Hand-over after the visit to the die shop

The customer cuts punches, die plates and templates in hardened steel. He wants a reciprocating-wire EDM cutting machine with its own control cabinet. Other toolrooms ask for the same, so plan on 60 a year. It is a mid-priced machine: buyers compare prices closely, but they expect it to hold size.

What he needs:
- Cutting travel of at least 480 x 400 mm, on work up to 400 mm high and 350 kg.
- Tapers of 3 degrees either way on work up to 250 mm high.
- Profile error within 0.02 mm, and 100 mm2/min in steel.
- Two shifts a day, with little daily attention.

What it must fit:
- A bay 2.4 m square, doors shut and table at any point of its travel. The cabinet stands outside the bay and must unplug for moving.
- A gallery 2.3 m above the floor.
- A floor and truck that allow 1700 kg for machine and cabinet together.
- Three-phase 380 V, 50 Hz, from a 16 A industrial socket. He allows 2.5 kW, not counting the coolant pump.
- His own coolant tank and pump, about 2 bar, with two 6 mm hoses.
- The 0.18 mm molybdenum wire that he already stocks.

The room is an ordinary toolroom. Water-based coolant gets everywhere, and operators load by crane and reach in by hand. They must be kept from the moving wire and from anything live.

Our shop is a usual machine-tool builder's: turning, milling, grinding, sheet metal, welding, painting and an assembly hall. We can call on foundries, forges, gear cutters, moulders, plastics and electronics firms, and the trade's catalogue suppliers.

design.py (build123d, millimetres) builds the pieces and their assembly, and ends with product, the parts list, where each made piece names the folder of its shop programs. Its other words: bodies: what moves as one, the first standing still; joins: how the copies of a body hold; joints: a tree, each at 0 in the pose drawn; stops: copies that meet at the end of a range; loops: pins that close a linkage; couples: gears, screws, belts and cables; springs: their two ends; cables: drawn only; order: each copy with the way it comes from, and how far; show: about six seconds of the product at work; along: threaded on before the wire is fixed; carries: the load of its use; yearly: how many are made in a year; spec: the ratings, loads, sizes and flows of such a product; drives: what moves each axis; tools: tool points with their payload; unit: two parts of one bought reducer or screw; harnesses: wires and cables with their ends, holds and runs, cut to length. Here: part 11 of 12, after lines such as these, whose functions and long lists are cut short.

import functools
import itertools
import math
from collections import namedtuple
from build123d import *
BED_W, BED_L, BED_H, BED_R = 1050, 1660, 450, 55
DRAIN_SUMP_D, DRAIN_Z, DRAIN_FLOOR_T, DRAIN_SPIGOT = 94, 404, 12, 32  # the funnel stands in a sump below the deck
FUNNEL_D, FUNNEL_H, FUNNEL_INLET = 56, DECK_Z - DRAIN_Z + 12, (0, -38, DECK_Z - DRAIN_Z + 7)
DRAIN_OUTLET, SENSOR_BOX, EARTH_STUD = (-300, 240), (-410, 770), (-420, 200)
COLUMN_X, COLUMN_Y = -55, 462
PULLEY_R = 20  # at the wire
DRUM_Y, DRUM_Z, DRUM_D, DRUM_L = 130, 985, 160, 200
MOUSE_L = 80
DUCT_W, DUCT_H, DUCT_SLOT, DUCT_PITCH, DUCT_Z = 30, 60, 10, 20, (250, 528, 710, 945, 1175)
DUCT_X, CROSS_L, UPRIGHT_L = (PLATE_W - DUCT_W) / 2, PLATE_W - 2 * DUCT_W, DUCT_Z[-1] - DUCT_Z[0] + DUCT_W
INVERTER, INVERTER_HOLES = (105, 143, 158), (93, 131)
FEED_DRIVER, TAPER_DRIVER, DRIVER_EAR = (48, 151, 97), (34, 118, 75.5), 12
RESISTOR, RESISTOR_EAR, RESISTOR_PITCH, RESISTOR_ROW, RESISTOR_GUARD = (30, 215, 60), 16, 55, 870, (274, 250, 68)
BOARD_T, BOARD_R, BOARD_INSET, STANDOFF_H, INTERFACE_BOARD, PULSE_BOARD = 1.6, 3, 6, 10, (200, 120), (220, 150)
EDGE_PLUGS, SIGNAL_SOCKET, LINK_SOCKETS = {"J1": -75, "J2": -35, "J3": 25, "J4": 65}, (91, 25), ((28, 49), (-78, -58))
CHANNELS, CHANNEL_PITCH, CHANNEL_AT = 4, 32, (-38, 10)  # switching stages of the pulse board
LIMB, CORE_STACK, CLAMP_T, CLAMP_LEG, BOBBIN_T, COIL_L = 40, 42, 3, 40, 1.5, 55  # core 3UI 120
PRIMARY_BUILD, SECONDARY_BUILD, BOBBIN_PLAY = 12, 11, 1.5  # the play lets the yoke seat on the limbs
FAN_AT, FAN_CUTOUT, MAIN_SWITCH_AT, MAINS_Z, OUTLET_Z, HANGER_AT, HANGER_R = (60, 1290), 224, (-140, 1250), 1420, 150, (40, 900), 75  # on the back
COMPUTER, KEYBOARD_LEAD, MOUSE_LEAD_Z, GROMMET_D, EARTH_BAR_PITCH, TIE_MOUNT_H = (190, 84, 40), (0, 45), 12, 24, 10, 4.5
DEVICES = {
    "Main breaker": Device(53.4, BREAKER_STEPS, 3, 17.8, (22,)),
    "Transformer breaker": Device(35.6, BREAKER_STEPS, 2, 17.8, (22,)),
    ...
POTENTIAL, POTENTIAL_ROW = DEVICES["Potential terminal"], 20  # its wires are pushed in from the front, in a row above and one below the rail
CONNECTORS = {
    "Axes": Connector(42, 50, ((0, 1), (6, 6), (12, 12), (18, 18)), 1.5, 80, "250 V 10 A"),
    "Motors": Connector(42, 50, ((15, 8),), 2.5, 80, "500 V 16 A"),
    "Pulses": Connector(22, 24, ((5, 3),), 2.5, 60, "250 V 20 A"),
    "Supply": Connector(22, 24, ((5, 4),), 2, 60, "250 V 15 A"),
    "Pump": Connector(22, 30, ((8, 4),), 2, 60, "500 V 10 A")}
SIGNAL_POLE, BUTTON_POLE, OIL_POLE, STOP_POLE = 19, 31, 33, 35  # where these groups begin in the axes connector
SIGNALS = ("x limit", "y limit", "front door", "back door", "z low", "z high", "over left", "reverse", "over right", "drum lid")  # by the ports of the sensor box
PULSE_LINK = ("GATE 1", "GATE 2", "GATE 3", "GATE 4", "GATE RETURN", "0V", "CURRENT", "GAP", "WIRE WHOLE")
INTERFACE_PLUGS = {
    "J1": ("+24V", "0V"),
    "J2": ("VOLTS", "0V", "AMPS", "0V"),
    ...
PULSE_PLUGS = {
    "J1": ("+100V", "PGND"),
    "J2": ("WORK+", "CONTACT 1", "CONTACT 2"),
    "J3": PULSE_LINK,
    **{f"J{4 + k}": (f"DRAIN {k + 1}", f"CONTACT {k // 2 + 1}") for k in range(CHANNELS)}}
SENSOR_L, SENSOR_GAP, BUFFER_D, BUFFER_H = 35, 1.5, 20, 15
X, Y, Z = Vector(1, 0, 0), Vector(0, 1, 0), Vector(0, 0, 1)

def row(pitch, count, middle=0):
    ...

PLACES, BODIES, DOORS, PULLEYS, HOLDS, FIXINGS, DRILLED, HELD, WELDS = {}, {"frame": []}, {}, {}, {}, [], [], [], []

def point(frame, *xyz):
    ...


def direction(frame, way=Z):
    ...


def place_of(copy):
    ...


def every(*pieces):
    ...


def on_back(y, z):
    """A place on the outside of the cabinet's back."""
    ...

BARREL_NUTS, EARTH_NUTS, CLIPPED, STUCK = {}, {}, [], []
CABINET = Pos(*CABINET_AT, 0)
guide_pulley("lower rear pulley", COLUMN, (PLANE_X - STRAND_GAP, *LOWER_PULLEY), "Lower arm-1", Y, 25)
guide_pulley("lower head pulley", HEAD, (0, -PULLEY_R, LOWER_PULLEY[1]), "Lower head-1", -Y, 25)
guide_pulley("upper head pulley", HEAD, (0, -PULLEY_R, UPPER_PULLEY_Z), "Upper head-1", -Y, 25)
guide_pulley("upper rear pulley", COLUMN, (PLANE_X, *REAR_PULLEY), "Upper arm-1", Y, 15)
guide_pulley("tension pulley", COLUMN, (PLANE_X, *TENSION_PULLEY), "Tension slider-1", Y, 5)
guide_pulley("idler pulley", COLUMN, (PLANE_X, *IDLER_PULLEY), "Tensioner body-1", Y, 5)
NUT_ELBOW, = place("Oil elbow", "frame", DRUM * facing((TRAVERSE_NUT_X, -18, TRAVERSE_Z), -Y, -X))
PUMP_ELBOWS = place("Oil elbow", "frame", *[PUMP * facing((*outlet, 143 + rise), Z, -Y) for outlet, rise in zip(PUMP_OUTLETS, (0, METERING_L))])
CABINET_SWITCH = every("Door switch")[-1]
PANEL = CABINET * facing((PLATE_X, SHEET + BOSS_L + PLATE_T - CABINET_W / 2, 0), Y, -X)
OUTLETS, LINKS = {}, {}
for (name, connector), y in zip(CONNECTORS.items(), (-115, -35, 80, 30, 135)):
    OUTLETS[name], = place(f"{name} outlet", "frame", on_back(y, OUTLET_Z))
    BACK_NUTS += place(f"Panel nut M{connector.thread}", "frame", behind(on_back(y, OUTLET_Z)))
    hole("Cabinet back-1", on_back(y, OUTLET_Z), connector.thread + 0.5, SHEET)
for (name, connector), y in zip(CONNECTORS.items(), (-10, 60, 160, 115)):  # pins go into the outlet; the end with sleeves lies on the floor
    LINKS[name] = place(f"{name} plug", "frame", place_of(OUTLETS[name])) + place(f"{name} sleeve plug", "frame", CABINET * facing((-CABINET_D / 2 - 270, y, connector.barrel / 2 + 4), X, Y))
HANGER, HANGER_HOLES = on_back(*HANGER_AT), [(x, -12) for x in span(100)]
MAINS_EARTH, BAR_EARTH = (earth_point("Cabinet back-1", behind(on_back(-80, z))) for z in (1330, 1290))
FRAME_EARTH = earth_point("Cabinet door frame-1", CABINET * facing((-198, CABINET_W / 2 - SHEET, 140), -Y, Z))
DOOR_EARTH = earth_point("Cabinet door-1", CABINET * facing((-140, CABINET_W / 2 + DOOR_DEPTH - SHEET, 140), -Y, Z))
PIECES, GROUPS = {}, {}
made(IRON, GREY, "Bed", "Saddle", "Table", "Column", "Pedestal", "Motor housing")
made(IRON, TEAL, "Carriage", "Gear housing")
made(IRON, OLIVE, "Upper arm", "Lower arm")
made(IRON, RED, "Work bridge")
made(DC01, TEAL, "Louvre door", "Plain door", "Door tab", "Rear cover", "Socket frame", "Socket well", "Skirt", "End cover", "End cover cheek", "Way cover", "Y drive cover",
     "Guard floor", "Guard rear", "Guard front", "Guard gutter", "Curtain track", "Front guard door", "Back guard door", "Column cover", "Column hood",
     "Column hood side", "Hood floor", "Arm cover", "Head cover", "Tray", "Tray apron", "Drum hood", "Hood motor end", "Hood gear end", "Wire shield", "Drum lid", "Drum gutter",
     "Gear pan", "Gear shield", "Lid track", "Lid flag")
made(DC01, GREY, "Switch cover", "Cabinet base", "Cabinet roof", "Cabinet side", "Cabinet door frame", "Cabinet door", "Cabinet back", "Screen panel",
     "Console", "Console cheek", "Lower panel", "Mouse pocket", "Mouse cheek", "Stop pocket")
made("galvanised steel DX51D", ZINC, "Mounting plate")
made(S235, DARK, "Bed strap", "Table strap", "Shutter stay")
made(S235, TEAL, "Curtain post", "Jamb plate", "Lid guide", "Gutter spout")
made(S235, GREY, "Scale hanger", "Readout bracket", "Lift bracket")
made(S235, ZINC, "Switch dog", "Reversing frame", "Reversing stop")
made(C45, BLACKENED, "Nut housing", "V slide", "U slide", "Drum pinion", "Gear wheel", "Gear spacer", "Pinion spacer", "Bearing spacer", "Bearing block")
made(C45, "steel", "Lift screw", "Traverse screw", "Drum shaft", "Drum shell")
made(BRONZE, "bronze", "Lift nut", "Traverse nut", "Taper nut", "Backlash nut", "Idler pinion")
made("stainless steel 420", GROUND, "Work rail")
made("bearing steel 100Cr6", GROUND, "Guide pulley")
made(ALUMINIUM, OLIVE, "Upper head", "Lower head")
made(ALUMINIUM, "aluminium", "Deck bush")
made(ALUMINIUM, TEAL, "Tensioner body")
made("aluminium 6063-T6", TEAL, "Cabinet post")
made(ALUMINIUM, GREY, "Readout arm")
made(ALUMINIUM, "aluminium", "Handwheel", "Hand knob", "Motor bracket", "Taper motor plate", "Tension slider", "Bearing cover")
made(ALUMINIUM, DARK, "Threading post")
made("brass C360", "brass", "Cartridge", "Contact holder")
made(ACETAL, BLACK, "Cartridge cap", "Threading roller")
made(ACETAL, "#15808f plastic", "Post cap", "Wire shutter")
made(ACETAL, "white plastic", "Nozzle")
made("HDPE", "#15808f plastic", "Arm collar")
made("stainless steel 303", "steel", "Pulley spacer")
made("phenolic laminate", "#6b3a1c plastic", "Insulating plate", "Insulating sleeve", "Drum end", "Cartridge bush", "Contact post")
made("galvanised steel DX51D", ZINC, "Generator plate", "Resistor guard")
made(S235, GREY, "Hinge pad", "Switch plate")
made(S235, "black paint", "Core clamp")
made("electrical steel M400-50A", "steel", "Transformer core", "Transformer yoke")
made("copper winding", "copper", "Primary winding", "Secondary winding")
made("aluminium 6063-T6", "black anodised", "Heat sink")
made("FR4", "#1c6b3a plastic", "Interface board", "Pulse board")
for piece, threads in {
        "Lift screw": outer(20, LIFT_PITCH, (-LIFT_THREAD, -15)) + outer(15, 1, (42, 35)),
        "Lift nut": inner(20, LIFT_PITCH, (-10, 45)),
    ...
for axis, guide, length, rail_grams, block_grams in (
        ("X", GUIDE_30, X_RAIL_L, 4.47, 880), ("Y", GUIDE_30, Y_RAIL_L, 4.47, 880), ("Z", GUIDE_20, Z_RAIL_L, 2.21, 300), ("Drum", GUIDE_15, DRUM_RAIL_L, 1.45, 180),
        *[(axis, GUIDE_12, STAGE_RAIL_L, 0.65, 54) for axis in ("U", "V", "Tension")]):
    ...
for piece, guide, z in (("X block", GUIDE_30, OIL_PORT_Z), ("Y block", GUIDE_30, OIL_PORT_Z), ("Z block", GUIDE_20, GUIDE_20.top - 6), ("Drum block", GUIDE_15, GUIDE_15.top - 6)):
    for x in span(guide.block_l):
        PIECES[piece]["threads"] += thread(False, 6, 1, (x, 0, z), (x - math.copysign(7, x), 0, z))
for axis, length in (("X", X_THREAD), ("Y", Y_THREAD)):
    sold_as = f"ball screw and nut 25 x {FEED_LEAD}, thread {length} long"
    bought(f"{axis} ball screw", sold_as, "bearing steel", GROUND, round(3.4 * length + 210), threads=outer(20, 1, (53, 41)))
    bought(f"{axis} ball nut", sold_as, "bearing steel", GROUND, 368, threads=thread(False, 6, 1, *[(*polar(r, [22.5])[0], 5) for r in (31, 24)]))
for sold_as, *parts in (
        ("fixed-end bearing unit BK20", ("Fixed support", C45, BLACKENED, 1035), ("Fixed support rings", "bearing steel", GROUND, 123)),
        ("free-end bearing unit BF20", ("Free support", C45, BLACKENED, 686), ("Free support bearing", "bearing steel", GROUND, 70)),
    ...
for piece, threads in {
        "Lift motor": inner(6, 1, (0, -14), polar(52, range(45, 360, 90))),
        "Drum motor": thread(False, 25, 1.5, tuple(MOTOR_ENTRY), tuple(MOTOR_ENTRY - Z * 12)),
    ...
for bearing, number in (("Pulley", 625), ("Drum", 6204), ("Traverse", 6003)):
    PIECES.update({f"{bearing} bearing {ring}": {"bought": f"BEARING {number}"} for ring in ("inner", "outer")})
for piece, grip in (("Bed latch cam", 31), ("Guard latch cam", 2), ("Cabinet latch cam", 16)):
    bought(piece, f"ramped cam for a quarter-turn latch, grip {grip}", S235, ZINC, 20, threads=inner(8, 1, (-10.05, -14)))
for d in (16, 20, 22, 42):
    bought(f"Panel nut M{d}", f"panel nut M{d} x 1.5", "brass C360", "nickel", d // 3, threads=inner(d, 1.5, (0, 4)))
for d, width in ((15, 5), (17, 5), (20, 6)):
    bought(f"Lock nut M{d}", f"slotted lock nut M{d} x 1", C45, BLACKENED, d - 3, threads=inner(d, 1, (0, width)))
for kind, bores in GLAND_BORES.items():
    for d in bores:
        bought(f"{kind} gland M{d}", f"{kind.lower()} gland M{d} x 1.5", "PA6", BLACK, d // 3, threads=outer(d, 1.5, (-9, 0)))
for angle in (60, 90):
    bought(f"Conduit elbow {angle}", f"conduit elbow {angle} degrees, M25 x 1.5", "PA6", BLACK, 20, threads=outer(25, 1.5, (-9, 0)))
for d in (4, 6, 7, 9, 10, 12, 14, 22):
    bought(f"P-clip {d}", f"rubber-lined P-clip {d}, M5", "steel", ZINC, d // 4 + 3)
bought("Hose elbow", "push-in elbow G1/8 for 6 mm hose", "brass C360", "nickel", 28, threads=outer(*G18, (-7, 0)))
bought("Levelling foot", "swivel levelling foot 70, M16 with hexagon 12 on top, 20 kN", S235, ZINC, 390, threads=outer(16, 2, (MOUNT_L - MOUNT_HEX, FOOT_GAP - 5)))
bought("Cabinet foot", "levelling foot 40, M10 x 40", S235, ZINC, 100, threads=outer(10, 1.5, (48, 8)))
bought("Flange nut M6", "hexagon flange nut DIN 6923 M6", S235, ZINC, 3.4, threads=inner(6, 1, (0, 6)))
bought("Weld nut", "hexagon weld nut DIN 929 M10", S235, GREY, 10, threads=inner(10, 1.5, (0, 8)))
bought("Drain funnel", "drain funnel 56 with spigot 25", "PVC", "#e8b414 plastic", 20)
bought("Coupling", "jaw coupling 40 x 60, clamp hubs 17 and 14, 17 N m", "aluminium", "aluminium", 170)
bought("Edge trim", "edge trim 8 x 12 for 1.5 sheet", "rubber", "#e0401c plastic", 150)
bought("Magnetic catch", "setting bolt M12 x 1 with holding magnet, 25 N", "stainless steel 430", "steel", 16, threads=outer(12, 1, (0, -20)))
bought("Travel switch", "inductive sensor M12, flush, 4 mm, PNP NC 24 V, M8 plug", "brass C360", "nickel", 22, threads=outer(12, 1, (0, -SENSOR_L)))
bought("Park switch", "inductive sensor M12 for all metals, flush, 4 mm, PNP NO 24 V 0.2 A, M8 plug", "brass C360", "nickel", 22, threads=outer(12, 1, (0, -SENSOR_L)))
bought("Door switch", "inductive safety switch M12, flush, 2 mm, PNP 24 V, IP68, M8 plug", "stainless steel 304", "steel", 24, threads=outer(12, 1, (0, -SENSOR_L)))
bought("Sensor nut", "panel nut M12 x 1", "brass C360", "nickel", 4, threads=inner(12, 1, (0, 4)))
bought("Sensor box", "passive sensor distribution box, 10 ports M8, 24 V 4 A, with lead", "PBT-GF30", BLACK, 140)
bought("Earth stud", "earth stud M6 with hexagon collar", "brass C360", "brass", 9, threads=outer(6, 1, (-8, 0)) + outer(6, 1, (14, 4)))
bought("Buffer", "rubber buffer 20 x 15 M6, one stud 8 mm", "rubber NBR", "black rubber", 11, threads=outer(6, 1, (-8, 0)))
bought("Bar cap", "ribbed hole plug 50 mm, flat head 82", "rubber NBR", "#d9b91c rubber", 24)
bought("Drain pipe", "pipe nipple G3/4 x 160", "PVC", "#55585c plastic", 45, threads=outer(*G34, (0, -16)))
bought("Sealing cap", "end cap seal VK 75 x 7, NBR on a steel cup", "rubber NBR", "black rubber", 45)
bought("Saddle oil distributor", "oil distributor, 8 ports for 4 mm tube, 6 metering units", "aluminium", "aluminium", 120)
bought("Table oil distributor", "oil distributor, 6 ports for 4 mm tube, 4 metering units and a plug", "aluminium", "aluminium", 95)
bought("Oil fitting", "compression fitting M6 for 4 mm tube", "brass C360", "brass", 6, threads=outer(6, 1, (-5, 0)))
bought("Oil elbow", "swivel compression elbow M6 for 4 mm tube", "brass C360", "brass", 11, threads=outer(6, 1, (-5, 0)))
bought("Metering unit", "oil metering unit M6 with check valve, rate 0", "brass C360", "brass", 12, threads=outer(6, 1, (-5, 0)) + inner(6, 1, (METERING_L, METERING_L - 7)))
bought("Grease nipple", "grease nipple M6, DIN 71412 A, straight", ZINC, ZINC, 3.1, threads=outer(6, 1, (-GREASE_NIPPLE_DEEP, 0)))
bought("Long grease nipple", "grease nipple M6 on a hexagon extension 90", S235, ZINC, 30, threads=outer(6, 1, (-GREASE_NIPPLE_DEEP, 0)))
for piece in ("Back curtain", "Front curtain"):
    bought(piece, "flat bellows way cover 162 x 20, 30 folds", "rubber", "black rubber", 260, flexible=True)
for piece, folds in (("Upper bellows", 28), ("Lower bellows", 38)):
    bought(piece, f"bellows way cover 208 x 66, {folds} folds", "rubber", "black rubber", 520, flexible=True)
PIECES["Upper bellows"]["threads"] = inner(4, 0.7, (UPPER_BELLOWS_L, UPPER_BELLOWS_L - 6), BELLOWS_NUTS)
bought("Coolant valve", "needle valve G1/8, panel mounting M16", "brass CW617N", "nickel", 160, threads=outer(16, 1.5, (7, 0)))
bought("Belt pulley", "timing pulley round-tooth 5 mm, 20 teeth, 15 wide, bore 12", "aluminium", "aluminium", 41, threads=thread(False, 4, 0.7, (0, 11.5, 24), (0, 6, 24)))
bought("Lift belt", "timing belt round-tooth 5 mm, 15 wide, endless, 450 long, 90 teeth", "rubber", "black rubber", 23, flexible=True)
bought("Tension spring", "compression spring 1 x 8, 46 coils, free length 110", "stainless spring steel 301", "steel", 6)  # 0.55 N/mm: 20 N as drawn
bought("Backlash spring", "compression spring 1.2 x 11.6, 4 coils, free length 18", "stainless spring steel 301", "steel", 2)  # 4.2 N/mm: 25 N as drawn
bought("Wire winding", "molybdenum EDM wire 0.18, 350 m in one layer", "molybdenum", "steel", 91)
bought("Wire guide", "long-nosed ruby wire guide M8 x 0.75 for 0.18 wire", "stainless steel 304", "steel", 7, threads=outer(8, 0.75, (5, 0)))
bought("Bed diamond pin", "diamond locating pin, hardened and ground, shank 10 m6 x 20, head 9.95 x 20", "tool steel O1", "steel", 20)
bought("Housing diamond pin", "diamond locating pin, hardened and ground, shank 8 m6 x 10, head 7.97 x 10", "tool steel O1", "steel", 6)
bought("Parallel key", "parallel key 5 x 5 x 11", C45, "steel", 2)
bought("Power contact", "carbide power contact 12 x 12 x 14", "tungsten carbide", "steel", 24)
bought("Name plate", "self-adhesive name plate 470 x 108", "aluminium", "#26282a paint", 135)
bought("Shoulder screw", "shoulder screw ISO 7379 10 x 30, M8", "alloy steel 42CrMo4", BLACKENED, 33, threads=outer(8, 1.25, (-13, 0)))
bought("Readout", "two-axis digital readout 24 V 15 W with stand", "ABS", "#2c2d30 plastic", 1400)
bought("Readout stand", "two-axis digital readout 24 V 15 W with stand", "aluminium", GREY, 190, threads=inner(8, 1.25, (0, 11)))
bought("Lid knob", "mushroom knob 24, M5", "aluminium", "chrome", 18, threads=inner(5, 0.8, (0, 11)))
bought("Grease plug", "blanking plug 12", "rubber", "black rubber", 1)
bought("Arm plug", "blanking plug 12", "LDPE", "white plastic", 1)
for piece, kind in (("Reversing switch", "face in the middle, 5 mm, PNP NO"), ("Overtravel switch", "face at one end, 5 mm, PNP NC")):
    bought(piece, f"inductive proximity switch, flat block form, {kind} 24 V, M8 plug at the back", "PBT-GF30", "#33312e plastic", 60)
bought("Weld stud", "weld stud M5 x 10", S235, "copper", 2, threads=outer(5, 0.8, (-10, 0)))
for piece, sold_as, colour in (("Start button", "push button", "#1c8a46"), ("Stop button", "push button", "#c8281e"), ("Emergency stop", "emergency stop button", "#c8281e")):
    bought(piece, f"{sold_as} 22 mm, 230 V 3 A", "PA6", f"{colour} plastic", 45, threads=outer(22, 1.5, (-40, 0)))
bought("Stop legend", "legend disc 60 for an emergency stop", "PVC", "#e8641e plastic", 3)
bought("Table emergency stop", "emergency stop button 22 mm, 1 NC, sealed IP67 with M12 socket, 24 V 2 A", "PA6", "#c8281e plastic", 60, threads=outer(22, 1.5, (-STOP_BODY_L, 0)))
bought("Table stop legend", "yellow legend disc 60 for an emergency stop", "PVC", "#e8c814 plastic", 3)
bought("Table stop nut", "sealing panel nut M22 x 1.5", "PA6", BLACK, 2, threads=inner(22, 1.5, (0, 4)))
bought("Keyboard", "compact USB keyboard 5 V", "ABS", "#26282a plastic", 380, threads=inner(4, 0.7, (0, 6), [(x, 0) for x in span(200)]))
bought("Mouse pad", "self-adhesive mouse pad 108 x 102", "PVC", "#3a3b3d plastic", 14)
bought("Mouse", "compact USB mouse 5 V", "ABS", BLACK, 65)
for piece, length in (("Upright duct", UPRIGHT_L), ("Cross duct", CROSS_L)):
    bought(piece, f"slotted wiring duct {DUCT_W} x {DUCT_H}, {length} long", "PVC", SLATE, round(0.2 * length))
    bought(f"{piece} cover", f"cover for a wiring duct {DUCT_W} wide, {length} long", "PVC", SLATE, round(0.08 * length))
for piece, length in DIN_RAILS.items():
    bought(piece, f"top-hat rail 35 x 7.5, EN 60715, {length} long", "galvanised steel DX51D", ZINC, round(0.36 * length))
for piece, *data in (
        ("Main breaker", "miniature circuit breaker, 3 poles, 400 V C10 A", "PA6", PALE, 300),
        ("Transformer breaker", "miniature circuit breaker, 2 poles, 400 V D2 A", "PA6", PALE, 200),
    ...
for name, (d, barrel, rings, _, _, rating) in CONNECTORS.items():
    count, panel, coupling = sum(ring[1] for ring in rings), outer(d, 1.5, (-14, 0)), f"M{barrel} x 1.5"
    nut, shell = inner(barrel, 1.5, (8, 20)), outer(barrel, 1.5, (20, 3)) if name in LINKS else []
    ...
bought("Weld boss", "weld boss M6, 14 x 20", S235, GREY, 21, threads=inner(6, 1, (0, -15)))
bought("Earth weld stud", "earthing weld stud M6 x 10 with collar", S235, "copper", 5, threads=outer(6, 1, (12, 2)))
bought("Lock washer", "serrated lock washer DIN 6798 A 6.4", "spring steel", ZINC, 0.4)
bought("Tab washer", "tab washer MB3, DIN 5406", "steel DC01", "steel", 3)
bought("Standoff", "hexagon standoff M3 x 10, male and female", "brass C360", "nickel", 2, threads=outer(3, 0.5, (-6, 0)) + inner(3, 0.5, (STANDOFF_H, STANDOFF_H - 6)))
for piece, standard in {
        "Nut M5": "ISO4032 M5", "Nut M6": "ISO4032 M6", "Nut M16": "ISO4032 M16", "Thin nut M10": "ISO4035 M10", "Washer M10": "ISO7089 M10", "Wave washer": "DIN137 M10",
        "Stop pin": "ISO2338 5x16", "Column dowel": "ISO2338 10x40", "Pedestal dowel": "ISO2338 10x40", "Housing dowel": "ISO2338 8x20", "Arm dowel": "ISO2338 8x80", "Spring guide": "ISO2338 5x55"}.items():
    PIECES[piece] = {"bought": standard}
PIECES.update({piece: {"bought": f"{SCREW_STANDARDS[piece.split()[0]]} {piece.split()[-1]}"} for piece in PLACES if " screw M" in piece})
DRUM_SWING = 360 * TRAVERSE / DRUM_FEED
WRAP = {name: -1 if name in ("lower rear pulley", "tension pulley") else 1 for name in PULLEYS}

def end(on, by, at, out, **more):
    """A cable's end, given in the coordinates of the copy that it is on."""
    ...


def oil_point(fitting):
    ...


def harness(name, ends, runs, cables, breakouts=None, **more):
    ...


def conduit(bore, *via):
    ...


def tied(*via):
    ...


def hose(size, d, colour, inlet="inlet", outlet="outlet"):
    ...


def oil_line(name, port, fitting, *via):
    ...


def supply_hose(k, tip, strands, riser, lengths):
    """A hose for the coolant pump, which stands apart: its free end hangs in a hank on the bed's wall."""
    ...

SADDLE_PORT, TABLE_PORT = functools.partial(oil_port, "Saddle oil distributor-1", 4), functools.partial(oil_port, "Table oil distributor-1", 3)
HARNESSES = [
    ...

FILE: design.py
    oil_line("X block 4", TABLE_PORT(2, -1), "Oil elbow-8", 150, "table oil 4", 140),
    harness("Oil line traverse nut", {"inlet": oil_point(PUMP_ELBOWS[1]), "outlet": oil_point(NUT_ELBOW)},
            [["inlet", 180, (-255, 180, 752), (-245, 145, 780), "trough oil", 170, "outlet"]], hose("4x2.5", 4, "white"), after="@traverse nut"),
    harness("Lower coolant",
            {"inlet": end("Coolant valve-1", "fitting", (0, -22, -20), -Y), "outlet": end("Hose elbow-2", "fitting", (24, 0, 13), X)},
            [["inlet", 1267, (-122, 415, 1240), (-120, 390, 1190), (-120, 410, 1050), (-120, 510, 950), (-85, 520, 914), (-35, 535, 914), (-27, 600, 914), (-27, 900, 914),
              (-37, 1100, 920), (-37, 1152, 920), (-42, 1190, 945), "outlet"]],
            hose("6x4", 6, "black"), after="@head cover"),
    harness("Bed drain",
            {"inlet": end("Drain funnel-1", "fitting", (0, 0, -DRAIN_SPIGOT), -Z), "outlet": {"by": "open", "at": (DRAIN_OUTLET[0], BED_L + 50, DRAIN_OUTLET[1]), "out": tuple(-Y)}},
            [["inlet", 1155, (-445, 660, 284), (-400, 800, 251), (-320, 1180, 248), "drain", 48, "outlet"]],
            hose("31x25", 31, "grey")),
    harness("Upper coolant",
            {"inlet": end("Coolant valve-2", "fitting", (0, -22, -20), -Y), "outlet": end("Hose elbow-1", "fitting", (24, 0, 13), X)},
            [["inlet", 440, (-118, 490, 1450), "column hose"],
             conduit(12, "column hose", 835, (-85, 704, 1470), (-80, 790, 1300), (-75, 900, 1180), (-60, 1030, 1142), "outlet")],
            hose("6x4", 6, "black"), after="@head cover"),
    supply_hose(1, (512, 270), (528, 536), COLUMN_Y - 18, (125, 230)),
    supply_hose(2, (590, 215), (552, 544), COLUMN_Y + 28, (85, 220)),
    harness("Gutter drain",
            {"inlet": end("Gutter spout-1", "fitting", (0, 0, -14), -Z), "outlet": end("Drain funnel-1", "fitting", FUNNEL_INLET, -Y)},
            [["inlet", 665, (-240, 262, 560), (-310, 285, 455), (-393, 340, 430), (-440, 460, 428), "outlet"]],
            hose("10x7", 10, "white")),
]


# ---------------------------------------------------------------- wiring of the cabinet

Port = namedtuple("Port", "end nets at out")
POWER_LANE, CONTROL_LANE = 18, 41  # how high the two looms lie in the ducts
WIRED = EARTH_NUTS[BAR_EARTH][-1]  # the step after which the looms are laid


def port(copy, nets, at, out, by="ferrule", across=X, pitch=0, **more):
    """A plug, or a row of terminals so far apart, and the nets of its pins; places are in the coordinates of the copy."""
    nets = dict(enumerate(nets.split(", "), 1)) if isinstance(nets, str) else nets
    if pitch:
        more["pins"] = {str(pin): point(place_of(copy), *(Vector(at) + across * shift)) for (pin, net), shift in zip(nets.items(), row(pitch, len(nets))) if net != "-"}
    ending = end(copy, by, at, out, row=direction(place_of(copy), across), **more)
    return Port(ending, nets, ending["at"], ending["out"])


def clamps(copy, side, nets, tier=0):
    """The clamps above (1) or below (-1) a device on a top-hat rail."""
    device = DEVICES[copy.rpartition("-")[0]]
    return port(copy, nets, (0, side * device.steps[tier][0] / 2, device.tiers[tier]), Y * side, pitch=device.pitch)


def potentials(first, nets):
    return {f"{net} {name}": port(f"Potential terminal-{k}", ", ".join([net] * POTENTIAL.poles), (0, side * POTENTIAL_ROW, POTENTIAL.steps[0][1]), Z, across=Y * -side, pitch=POTENTIAL.pitch)
            for k, net in enumerate(nets.split(", "), first) for name, side in (("above", 1), ("below", -1))}


def board_end(board, ref, **more):
    return {"board": f"{board} board-1", "ref": ref, "keyed": f"label {ref}", **more}


def interface_port(ref):
    return Port(board_end("Interface", ref), dict(enumerate(INTERFACE_PLUGS[ref], 1)), point(place_of("Interface board-1"), EDGE_PLUGS[ref], -INTERFACE_BOARD[1] / 2 - 5, 5.4), tuple(-Z))


def outlet_port(name, first, nets, tier=0):
    """A row of the solder cups of a socket in the cabinet's back."""
    return port(OUTLETS[name], dict(enumerate(nets.split(", "), first)), (0, tier, -14), -Z, "solder", pitch=2 if name == "Axes" else 4, fitted_in_place=True)


def earth_port(stud, out):
    return port(stud, "PE", (0, 0, 2), out, "ring M6", Z)


def in_cabinet(*spots):
    return [point(CABINET, *spot) for spot in spots]


def dressed(*via, duct=None):
    """A run that is bent by hand along its points, and cut to suit."""
    return {"via": (via[0], 0, *via[1:]), "dressed": True, **({"in": duct} if duct else {})}


def connect(ports, links):
    """Wires for each link (from, to, size and colour, amps): every net that two ports share, each on the first free pin."""
    taken, wires = set(), []

    def pin(name, net):
        pins = [f"{name}.{number}" for number, own in ports[name].nets.items() if own == net]
        free = next((one for one in pins if one not in taken), pins[-1])
        taken.add(free)
        return free

    for source, loads, size, amps in links:
        for load in loads.split(", "):
            for net in dict.fromkeys(net for net in ports[load].nets.values() if net != "-" and net in ports[source].nets.values()):
                wires.append([net, pin(source, net), pin(load, net), *([f"{size.split()[0]} mm2 green-yellow"] if net == "PE" else [size, amps])])
    return wires


def wired(name, ports, links, runs, holds=None, more_wires=(), after=WIRED):
    return harness(name, {key: one.end for key, one in ports.items()}, runs, [], holds, wires=connect(ports, links) + list(more_wires), after=after)


def duct_runs(ports, side, lane, below, above, taps):
    """Runs and breakouts in the ducts: from each port through the nearest slot into the cross duct that it faces, along this to the upright on one side, and along the upright.

    below, above and taps (by height) lead from a hold or end outside to the upright.
    """
    runs, holds, drops = [], {}, {}

    def gather(stations, along, duct, run=None):
        for name, at, arriving in stations:
            arriving = arriving + [run] * bool(run)
            run = [name] if len(arriving) > 1 else arriving[0]
            if len(arriving) > 1:
                holds[name] = {"at": at, "along": direction(PANEL, along)}
                runs.extend(dressed(*one, name, duct=duct if one[0].split()[0] == name.split()[0] else None) for one in arriving)
        return run

    for name, one in ports.items():
        (u, v, w), out = point(PANEL.inverse(), *one.at), Vector(direction(PANEL.inverse(), one.out))
        level = min((z for z in DUCT_Z if (z - v) * out.Y >= 0), key=lambda z: abs(z - v))
        way = math.copysign(1, level - v)
        slot, mouth = DUCT_PITCH * round(u / DUCT_PITCH), level - way * (DUCT_W / 2 + 9)
        start = [(u, v, w + 38), (u, mouth, w + 38)] if out.Z > 0.5 else [(u, v + way * min(22, abs(mouth - v) * 0.7), w)]
        drops.setdefault(level, {}).setdefault(slot, []).append([name, *[point(PANEL, *spot) for spot in (*start, (slot, mouth, lane), (slot, level, lane))]])
    junctions = []
    for level, slots in sorted(drops.items()):
        cross = gather([(f"slot {level} {slot}", point(PANEL, slot + side * DUCT_PITCH / 2, level, lane), slots[slot]) for slot in sorted(slots)[::side]], X, f"Cross duct-{DUCT_Z.index(level) + 1}")
        corner = point(PANEL, side * DUCT_X, level, lane)
        junctions.append((f"junction {level}", point(PANEL, side * DUCT_X, level + DUCT_W / 2, lane), [[*run, corner] for run in (cross, taps.get(level)) if run]))
    upright = every("Upright duct")[side > 0]
    runs.append(dressed(*gather(junctions, Y, upright, below), *above[::-1], duct=None if DUCT_Z[-1] in drops else upright))
    return runs, holds


def loom(name, side, lane, ducted, outside, links, below, above, taps, free_runs, **more):
    runs, holds = duct_runs(ducted, side, lane, below, above, taps)
    return wired(name, ducted | outside, links, runs + free_runs, holds | more.pop("holds", {}), **more)


def lead(name, ends, cable, *via, after="Upright duct cover-2", holds=None):
    """One cable between two ends."""
    return harness(name, dict(zip("ab", ends)), [["a", *via, "b"]], [{**cable, "from": "a", "to": "b"}], holds, after=after)


def cores(nets, amps, first=1):
    """Numbered cores, from pin 1 on at one end and from the first at the other; amps: of each, or of all."""
    return [[net, str(1 + k), str(first + k), *(("green-yellow", 0) if net.endswith("PE") else ("black", amps[k] if isinstance(amps, list) else amps))] for k, net in enumerate(nets) if net != "-"]


def phases(axis):
    return ", ".join(f"{axis} {phase}" for phase in ("A+", "A-", "B+", "B-"))


def winding_leads(copy, strip, build, nets, amps):
    """The two ends of a winding, sleeved and soldered to its poles of the terminal strip."""
    frame = place_of(strip)
    x, y, z = point(frame.inverse() * place_of(copy), 0, 0, 15)
    out = Vector(direction(frame, Y))
    ports = {"coil": port(copy, nets, out * (CORE_STACK / 2 + 0.25 + BOBBIN_T + build) + Z * 15, out, "lead", pitch=4), "strip": port(strip, nets, (0.3 * x, 11, 4), Y, "solder", pitch=12)}
    run = dressed("coil", point(frame, x, 30, z), point(frame, x, 30, -30), point(frame, 0.3 * x, 30, 4), "strip")
    return wired(f"Leads of {copy}", ports, [("coil", "strip", f"{0.75 if amps < 2 else 2.5} mm2 yellow silicone", amps)], [run], after="Terminal strip-2")


def pulse_port(ref):
    return Port(board_end("Pulse", ref), dict(enumerate(PULSE_PLUGS[ref], 1)), None, None)


def link_lead(name, kind, d, nets, amps, length, out):
    """A lead to the machine: it is plugged into the cabinet, and hangs over the hanger so far out."""
    near, far = LINKS[name]
    tail, over = CONNECTORS[name].plug_l, HANGER_R + d / 2
    way = [point(place_of(near), 0, 100, tail + 80), point(HANGER, over, -300, out + 20), point(HANGER, over, 0, out), point(HANGER, 0, over, out), point(HANGER, -over, 0, out), point(place_of(far), 0, 130, tail + 110)]
    return lead(f"Lead to the machine, {name.lower()}", [end(plug, "lead", (0, 0, tail), Z) for plug in (near, far)], {"kind": kind, "d": d, "cores": cores(nets, amps)}, length, *way, after=far)


def computer_end(x, plug):
    return end("Computer-1", plug, (x, -COMPUTER[1] / 2, 22), -Y, row=tuple(Y), keyed="any port of its kind")


DRIVERS = dict(zip("XYUV", zip(every("Feed driver", "Taper driver"), (FEED_DRIVER, FEED_DRIVER, TAPER_DRIVER, TAPER_DRIVER))))
AXES_POLES = ", ".join([*map(phases, DRIVERS), "+24V, 0V"])
MOTOR_POLES = "drum U, drum V, drum W, drum PE, lift U, lift V, lift W, lift PE"
SIGNAL_POLES = ("+24V", "0V", *map(str.upper, SIGNALS), "+24V", "DRUM START")
SIGNAL_AMPS = [0.3] * 2 + [0.01] * 12
GUARD_NETS = ("FRONT DOOR", "BACK DOOR", "DRUM LID", "OVER LEFT", "OVER RIGHT")
CUT_OUT_CHAIN = [*[f"COOL {k + 1}" for k in range(CHANNELS)], "STOP CHAIN"]
HARNESSES += [
    harness("Mains cord",
            {"plug": end("Mains plug-1", "lead", (0, 0, 130), Z), "strip": {"by": "strip", "at": point(on_back(MAIN_SWITCH_AT[0], MAINS_Z), 0, 0, -25), "along": tuple(X)},
             "switch": port("Main switch-1", "L1, L2, L3", (0, 29, -36), Y, pitch=14).end, "earth": earth_port(MAINS_EARTH, -Y).end},
            [["plug", 410, *in_cabinet((-350, -120, 30), (-295, -185, 130)), "cord 1", 402, "cord 2", 402, "cord 3", 410, *in_cabinet((-320, -190, 1250), (-350, -160, 1390)), "mains", 30, "strip"],
             {"via": ["strip", 160, "switch"], "cover": "sleeve"}, ["strip", 175, "earth"]],
            [{"kind": "4x2.5 flexible cable", "d": 11.2, "from": "plug", "to": "strip", "cores": cores(("L1", "L2", "L3", "PE"), 4)}],
            wires=[*[[f"L{k}", f"strip.{k}", f"switch.{k}", f"2.5 mm2 {colour}", 4] for k, colour in enumerate(("brown", "black", "grey"), 1)], ["PE", "strip.4", "earth.1", "2.5 mm2 green-yellow"]],
            after=WIRED),
    loom("Power wiring", 1, POWER_LANE,
         {"main breaker in": clamps("Main breaker-1", 1, "T1, T2, T3"), "main breaker out": clamps("Main breaker-1", -1, "R, S, T"),
          "transformer breaker in": clamps("Transformer breaker-1", 1, "R, S"), "transformer breaker out": clamps("Transformer breaker-1", -1, "R2, S2"),
          "control breaker in": clamps("Control breaker-1", 1, "L0"), "control breaker out": clamps("Control breaker-1", -1, "L"),
          "contactor in": clamps("Contactor-1", 1, "R, S, T, L"), "contactor out": clamps("Contactor-1", -1, "U, V, W, LIFT L"),
          "protector in": clamps("Motor protector-1", 1, "U, V, W"), "protector out": clamps("Motor protector-1", -1, "U2, V2, W2"),
          "starter in": clamps("Pump starter-1", 1, "U, V, W, -"), "starter out": clamps("Pump starter-1", -1, "pump U, pump V, pump W, -"),
          "drive supply": clamps("Drive supply-1", -1, "U, V, W, PE"), "control supply": clamps("Control supply-1", -1, "PE, N, L, -"), "computer supply": clamps("Computer supply-1", -1, "PE, N, L, -"),
          "lift on": clamps("Lift relay-1", 1, "LIFT L, LIFT RUN, -"), "lift down": clamps("Lift relay-2", 1, "LIFT RUN, lift V, lift W"),
          "inverter in": port("Inverter-1", "U, V, W, PE", (0, INVERTER[1] / 2, 85), Y, pitch=10),
          "inverter out": port("Inverter-1", "drum U, drum V, drum W, drum PE, BRAKE+, BRAKE-", (10, -INVERTER[1] / 2, 85), -Y, pitch=8),
          "capacitor": port("Lift capacitor-1", "lift V, lift V, lift W, lift W", (0, 12, 18), Y, "solder", pitch=7),
          **{f"earth {k + 1}": port("Earth bar-1", ", ".join(["PE"] * count), (x * EARTH_BAR_PITCH, 5, 14), Y, pitch=EARTH_BAR_PITCH) for k, (x, count) in enumerate(((4, 4), (0, 4), (-3.5, 3)))},
          **potentials(6, "N, L, U, V, W")},
         {"main switch": port("Main switch-1", "T1, T2, T3", (0, -29, -36), -Y, pitch=14), "earth stud": earth_port(BAR_EARTH, Y),
          "fan": port("Filter fan-1", "L, N", (90, 0, -75), X, across=Y, pitch=6),
          "brake resistor": port("Brake resistor-1", "BRAKE+, BRAKE-", (0, -RESISTOR[1] / 2, 20), -Y, "lead", pitch=8),
          "transformer": port("Terminal strip-1", "U2, -, V2, -, W2, -", (0, 11, 13), Y, pitch=12),
          "control transformer": port("Control transformer-1", "R2, S2, PE, L0, N", (0, -15, 112), -Y, pitch=10),
          "motor socket": outlet_port("Motors", 1, MOTOR_POLES, 10), "supply socket": outlet_port("Supply", 4, "PE", 5), "pump socket": outlet_port("Pump", 1, "pump U, pump V, pump W, PE")},
         [("main switch", "main breaker in", "2.5 mm2 black", 4), ("earth stud", "earth 1", "4 mm2", 0), ("earth 1", "supply socket", "2.5 mm2", 0),
          ("main breaker out", "contactor in", "1.5 mm2 black", 4), ("contactor in", "transformer breaker in", "1.5 mm2 black", 1),
          ("contactor out", "U above, V above, W above", "1.5 mm2 black", 3.5),
          *[link for net in "UVW" for link in ((f"{net} above", "inverter in, drive supply, protector in", "1.5 mm2 black", 1.2), (f"{net} below", "starter in", "1.5 mm2 black", 0.7))],
          ("protector out", "transformer", "1 mm2 black", 1.2), ("starter out", "pump socket", "1 mm2 black", 0.7),
          ("inverter out", "motor socket", "1 mm2 black", 1.1), ("inverter out", "brake resistor", "1 mm2 white silicone", 0.5),
          ("transformer breaker out", "control transformer", "1 mm2 black", 1), ("control transformer", "control breaker in, N below", "1 mm2 red", 1.6),
          ("control breaker out", "L above", "0.75 mm2 red", 1.6), ("L below", "contactor in", "0.75 mm2 red", 0.6),
          *[(f"{net} above", "control supply, computer supply, fan", "0.75 mm2 red", 0.5) for net in "LN"],
          ("lift on", "contactor out, lift down", "0.75 mm2 red", 0.6), ("capacitor", "lift down, motor socket", "0.75 mm2 red", 0.6),
          ("earth 1", "pump socket", "1.5 mm2", 0), ("earth 2", "drive supply", "1.5 mm2", 0), ("earth 2", "control supply, computer supply", "0.75 mm2", 0),
          ("earth 3", "inverter in, control transformer", "1.5 mm2", 0)],
         ["floor branch", *in_cabinet((-159, -208.5, 200))], ["roof branch", *in_cabinet((-159, -208.5, 1235))], {},
         [tied("roof branch", 95, "main switch"), ["roof branch", 180, "earth stud"], tied("roof branch", 165, "fan"),
          tied("floor branch", 130, "back 1", 142, "back 2", 205, "pump socket"), ["back 2", 125, "supply socket"], tied("back 1", 170, "motor socket"),
          ["back 1", 150, *in_cabinet((-228, -105, 270)), "brake 2", 342, "brake 1", 90, "brake resistor"], tied("floor branch", 85, "transformer branch", 310, "control transformer"), tied("transformer branch", 120, "transformer")],
         holds={name: {"at": point(CABINET, *at), "along": tuple(along)} for name, at, along in (
             ("roof branch", (-185, -180, 1235), (Y - X).normalized()), ("floor branch", (-159, -180, 200), Y), ("transformer branch", (-100, -125, 205), X))},
         more_wires=[["N>lift U", "N below.2", "motor socket.5", "0.75 mm2 red", 0.6], ["PE>lift PE", "earth 1.4", "motor socket.8", "0.75 mm2 green-yellow"],
                     ["N>PE", "N below.3", "earth 2.4", "1.5 mm2 green-yellow"]]),
    loom("Control wiring", -1, CONTROL_LANE,
         {"board supply": interface_port("J1"), "board meters": interface_port("J2"), "board drum": interface_port("J3"), "board relays": interface_port("J4"),
          **{f"{axis} driver": port(copy, f"0V DRIVES, +48V, {phases(axis)}", (0, -size[1] / 4, size[2]), Z, "pluggable 5.08 6", Y, keyed=f"label {axis}") for axis, (copy, size) in DRIVERS.items()},
          "drive supply": clamps("Drive supply-1", 1, "-, +48V, 0V DRIVES, -"), "control supply": clamps("Control supply-1", 1, "+24V, +24V, 0V, 0V"),
          "computer supply": clamps("Computer supply-1", 1, "+12V, +12V, 0V SCREEN, 0V SCREEN"),
          "contactor": clamps("Contactor-1", 1, "READY, -, -, 0V", 1), "starter": clamps("Pump starter-1", 1, "READY, -, -, COOLANT", 1),
          "safety in": clamps("Safety relay-1", 1, "STOP CHAIN, +24V, +24V, START 1"), "safety out": clamps("Safety relay-1", -1, "START 2, READY, PUMP, 0V"),
          "guards": clamps("Safety relay-1", -1, "FRONT DOOR, BACK DOOR, DRUM LID, -", 1), "drum halt": clamps("Safety relay-1", -1, "OVER LEFT, OVER RIGHT, NO HALT, TORQUE", 2),
          "lift on": clamps("Lift relay-1", -1, "PARK, -, LIFT ON", 1), "lift down": clamps("Lift relay-2", -1, "READY, -, LIFT DOWN", 1),
          "inverter": port("Inverter-1", ", ".join((*INTERFACE_PLUGS["J3"], "NO HALT", "TORQUE")), (-22, -INVERTER[1] / 2, 130), -Y, pitch=4),
          "earth": port("Earth bar-1", "PE", (-5.5 * EARTH_BAR_PITCH, 5, 14), Y),
          **potentials(1, "READY, +24V, 0V, +48V, 0V DRIVES")},
         {"computer": port("Computer-1", "+12V, 0V SCREEN", (75, -COMPUTER[1] / 2, 22), -Y, "pluggable 5.08 2"),
          "monitor": port("Monitor-1", "+12V, 0V SCREEN", (-90, -112, -40), -Z, "pluggable 3.81 2"),
          **{name: port(f"Panel meter-{k}", f"{name.upper()}, 0V", (0, 0, -40), -Z, pitch=16) for k, name in enumerate(("volts", "amps"), 1)},
          **{name: port(copy, nets, (0, 0, -40), -Z, pitch=10) for name, copy, nets in (
              ("start", "Start button-1", "START 1, START 2"), ("stop", "Stop button-1", "TABLE STOP, COOL 1"), ("emergency stop", "Emergency stop-1", "CABINET DOOR, E-STOP"))},
          "door switch": port(CABINET_SWITCH, "+24V, 0V, CABINET DOOR", (0, 0, -SENSOR_L), -Z, "M8 3"),
          **{f"cut-out {k}": port(copy, ", ".join(CUT_OUT_CHAIN[k - 1:k + 1]), (0, -RESISTOR[1] / 2, 46), -Y, "lead", pitch=6) for k, copy in enumerate(every("Limiting resistor"), 1)},
          "axes socket": outlet_port("Axes", 1, AXES_POLES), "oil socket": outlet_port("Axes", OIL_POLE, "PUMP, 0V, E-STOP, TABLE STOP", -12), "supply socket": outlet_port("Supply", 1, "+24V, 0V, PARK", -4),
          "guard socket": outlet_port("Axes", SIGNAL_POLE, ", ".join(net if net in GUARD_NETS else "-" for net in SIGNAL_POLES), 7)},
         [("drive supply", "+48V above, 0V DRIVES above", "1.5 mm2 violet", 8),
          *[link for net in ("+48V", "0V DRIVES") for link in ((f"{net} above", "X driver, Y driver", "1 mm2 violet", 3), (f"{net} below", "U driver, V driver", "1 mm2 violet", 1))],
          ("axes socket", "X driver, Y driver", "0.75 mm2 grey", 4.2), ("axes socket", "U driver, V driver", "0.5 mm2 grey", 1.3),
          ("computer supply", "computer, monitor", "0.75 mm2 orange", 2.1),
          ("control supply", "+24V above, 0V above", "1 mm2 dark blue", 2.5), ("control supply", "board supply", "0.5 mm2 dark blue", 0.5),
          ("+24V above", "axes socket, supply socket, door switch", "0.5 mm2 dark blue", 0.85), ("0V above", "axes socket, supply socket, door switch", "0.5 mm2 dark blue", 0.85),
          ("+24V below", "safety in, safety in", "0.5 mm2 dark blue", 0.45), ("0V below", "safety out, contactor, oil socket", "0.5 mm2 dark blue", 0.45),
          ("READY below", "safety out, contactor, lift down", "0.5 mm2 dark blue", 0.3), ("READY above", "starter, board relays", "0.5 mm2 dark blue", 0.15),
          ("emergency stop", "door switch", "0.5 mm2 dark blue", 0.1), ("oil socket", "emergency stop, stop", "0.5 mm2 dark blue", 0.1), ("start", "safety in, safety out", "0.5 mm2 dark blue", 0.1),
          *[(*pair, "0.5 mm2 white silicone", 0.1) for pair in itertools.pairwise(["stop", *[f"cut-out {k + 1}" for k in range(CHANNELS)], "safety in"])],
          ("guard socket", "guards, drum halt", "0.5 mm2 dark blue", 0.01), ("drum halt", "inverter", "0.5 mm2 dark blue", 0.05), ("supply socket", "lift on", "0.5 mm2 dark blue", 0.02),
          ("board drum", "inverter", "0.5 mm2 dark blue", 0.01), ("board meters", "volts, amps", "0.5 mm2 dark blue", 0.01)],
         ["floor 1", *in_cabinet((90, -135, 34), (131, -185.5, 120))], ["screen", *in_cabinet((221, -170, 1190), (180, -185.5, 1240), (131, -185.5, 1240))],
         {DUCT_Z[1]: ["front 1", *in_cabinet((261.5, -150, DUCT_Z[1]), (220, -185.5, DUCT_Z[1]))], DUCT_Z[3]: ["console 1", *in_cabinet((194, -165, 964), (170, -185.5, DUCT_Z[3]))]},
         [["screen", 95, "computer"], ["screen", 70, "monitor"], tied("console 1", 122, "console 2"),
          *[tied("console 2", length, name) for name, length in (("volts", 185), ("amps", 215), ("start", 160), ("stop", 205))],
          tied("front 1", 182, "front 2", 190, "emergency stop"), tied("front 2", 185, "door switch"),
          tied("floor 1", 151, "floor 2"), *[tied("floor 2", length, f"{name} socket") for name, length in (("axes", 205), ("guard", 215), ("oil", 195), ("supply", 280))],
          tied("floor 2", 270, *in_cabinet((-190, -110, 32)), "floor 3", 415, *in_cabinet((-215, 165, 60)), "heat 1", 325, "heat 2"),
          *[["heat 2", length, f"cut-out {k}"] for k, length in enumerate((255, 230, 175, 125), 1)]],
         more_wires=[["PUMP", "safety out.3", f"oil socket.{OIL_POLE}", "0.5 mm2 dark blue", 0.45], ["0V>PE", "0V below.4", "earth.1", "1 mm2 green-yellow"],
                     *[[net, f"board relays.{k}", coil, "0.5 mm2 dark blue", 0.13] for k, (net, coil) in enumerate(zip(INTERFACE_PLUGS["J4"], ("lift on.3", "lift down.3", "starter.4")), 1)]]),
    *[winding_leads(copy, "Terminal strip-1", PRIMARY_BUILD, f"{net}2, STAR 380", 1.2) for copy, net in zip(every("Primary winding"), "UVW")],
    *[winding_leads(copy, "Terminal strip-2", SECONDARY_BUILD, f"{net}3, STAR 73", 4.9) for copy, net in zip(every("Secondary winding"), "UVW")],
    wired("Generator feed", {"transformer": port("Terminal strip-2", "U3, -, V3, -, W3, -", (0, 11, 13), Y, pitch=12), "rectifier": port("Rectifier-1", "U3, V3, W3", (0, -20, 16), -Y, pitch=16)},
          [("transformer", "rectifier", "1.5 mm2 yellow", 4.9)], [tied("transformer", 260, *in_cabinet((-90, 115, 240)), "secondary", 58, "rectifier")]),
    wired("Generator supply", {"rectifier": port("Rectifier-1", "+100V, PGND", (0, 20, 16), Y, pitch=16), "board": pulse_port("J1")}, [("rectifier", "board", "1.5 mm2 red", 6)], [["rectifier", 65, "board"]]),

    wired("Gap leads", {"board": pulse_port("J2"), "socket": outlet_port("Pulses", 1, "WORK+, WIRE-, WIRE-")}, [("board", "socket", "2.5 mm2 red", 6)], [["board", 155, "gap", 200, "socket"]],
          more_wires=[[f"CONTACT {k}>WIRE-", f"board.{k + 1}", f"socket.{k + 1}", "2.5 mm2 black", 3] for k in (1, 2)]),
    *[wired(f"Leads of {copy}", {"resistor": port(copy, ", ".join(PULSE_PLUGS[f"J{k}"]), (0, -RESISTOR[1] / 2, 20), -Y, "lead", pitch=8), "board": pulse_port(f"J{k}")},
            [("resistor", "board", "1.5 mm2 white silicone", 3.4)], [["resistor", length, "board"]]) for k, (copy, length) in enumerate(zip(every("Limiting resistor"), (140, 145, 160, 175)), 4)],
    *[lead(f"Steps {axis}", [board_end("Interface", f"J{k}"), end(copy, "pluggable 3.81 4", (0, size[1] / 4, size[2]), Z, row=tuple(Z), keyed=f"label {axis}")],
           {"kind": "4x0.14 screened cable", "d": 4.4, "cores": cores(INTERFACE_PLUGS[f"J{k}"], 0.015)}, length)
      for k, ((axis, (copy, size)), length) in enumerate(zip(DRIVERS.items(), (245, 265, 280, 305)), 7)],
    lead("Machine signals", [board_end("Interface", "J5"), outlet_port("Axes", SIGNAL_POLE, ", ".join(SIGNAL_POLES), 13).end],
         {"kind": "14x0.25 screened cable", "d": 8.4, "cores": cores([net.replace("+24V", "+24V_FUSED>+24V") for net in SIGNAL_POLES], SIGNAL_AMPS, SIGNAL_POLE)},
         1370, *[point(PANEL, DUCT_X, z, CONTROL_LANE) for z in (1230, 700, 230)], *in_cabinet((-150, -160, 160), (-180, -120, 160)), after=WIRED),
    lead("Pulse link", [board_end("Interface", "J6"), board_end("Pulse", "J3")], {"kind": "9x0.14 screened cable", "d": 5.7, "cores": cores(PULSE_LINK, 0.05)},
         480, *in_cabinet((-50, -110, 1290), (-200, -140, 1150)), "link 1", 302, "link 2", 350, *in_cabinet((-220, -150, 600), (-140, -90, 520))),
    lead("USB cable", [computer_end(45, "USB-A"), board_end("Interface", "J11")], {"kind": "USB cable", "d": 4, "amps": 0.1}, 290),
    lead("Video cable", [computer_end(-70, "HDMI"), end("Monitor-1", "HDMI", (130, -112, -40), -Z, row=tuple(Y))], {"kind": "HDMI cable", "d": 5, "amps": 0.05}, 125),
    lead("Keyboard lead", [end("Keyboard-1", "lead", (*KEYBOARD_LEAD, 4), -Z), computer_end(20, "USB-A")], {"kind": "USB cable", "d": 3.2, "amps": 0.1}, 135, "desk", 230),
    lead("Mouse lead", [end("Mouse-1", "lead", (-MOUSE_L / 2, 0, MOUSE_LEAD_Z), -X), computer_end(-5, "USB-A")], {"kind": "USB cable", "d": 3, "amps": 0.1}, 560, *in_cabinet((115, 147, 800), (110, 80, 900), (140, 20, 1100))),
    wired("Door earth", {"frame": earth_port(FRAME_EARTH, X), "door": earth_port(DOOR_EARTH, X)}, [("frame", "door", "2.5 mm2", 0)], [["frame", 235, *in_cabinet((-180, 215, 230), (-150, 235, 240)), "door"]],
          after="@cabinet door"),
    link_lead("Axes", "36x0.75 screened cable", 16.5, [*AXES_POLES.split(", "), *SIGNAL_POLES, "PUMP", "0V", "E-STOP", "TABLE STOP"], [4.2] * 8 + [1.3] * 8 + [0.85] * 2 + SIGNAL_AMPS + [0.45] * 2 + [0.1] * 2, 2100, 14),
    link_lead("Motors", "8x1 screened cable", 11, MOTOR_POLES.split(", "), [1.1] * 4 + [0.6] * 4, 2160, 32),
    link_lead("Supply", "4x2.5 cable", 9.4, ("+24V", "0V", "PARK", "PE"), 0.65, 2075, 46),
    link_lead("Pulses", "3x2.5 screened cable", 9.2, ("WORK+", "WIRE-", "WIRE-"), [6, 3, 3], 2075, 59),
]


def stroke(side):
    """Half of the drum's run to one side; the wire turns the pulleys."""
    angle = side * DRUM_SWING / 2
    return {"drum": angle, **{name: angle * WRAP[name] * DRUM_D / 2 / PULLEY_R for name in PULLEYS}}


product = {
    "name": "Wire EDM cutting machine",
    "yearly": 60,
    "pieces": PIECES,
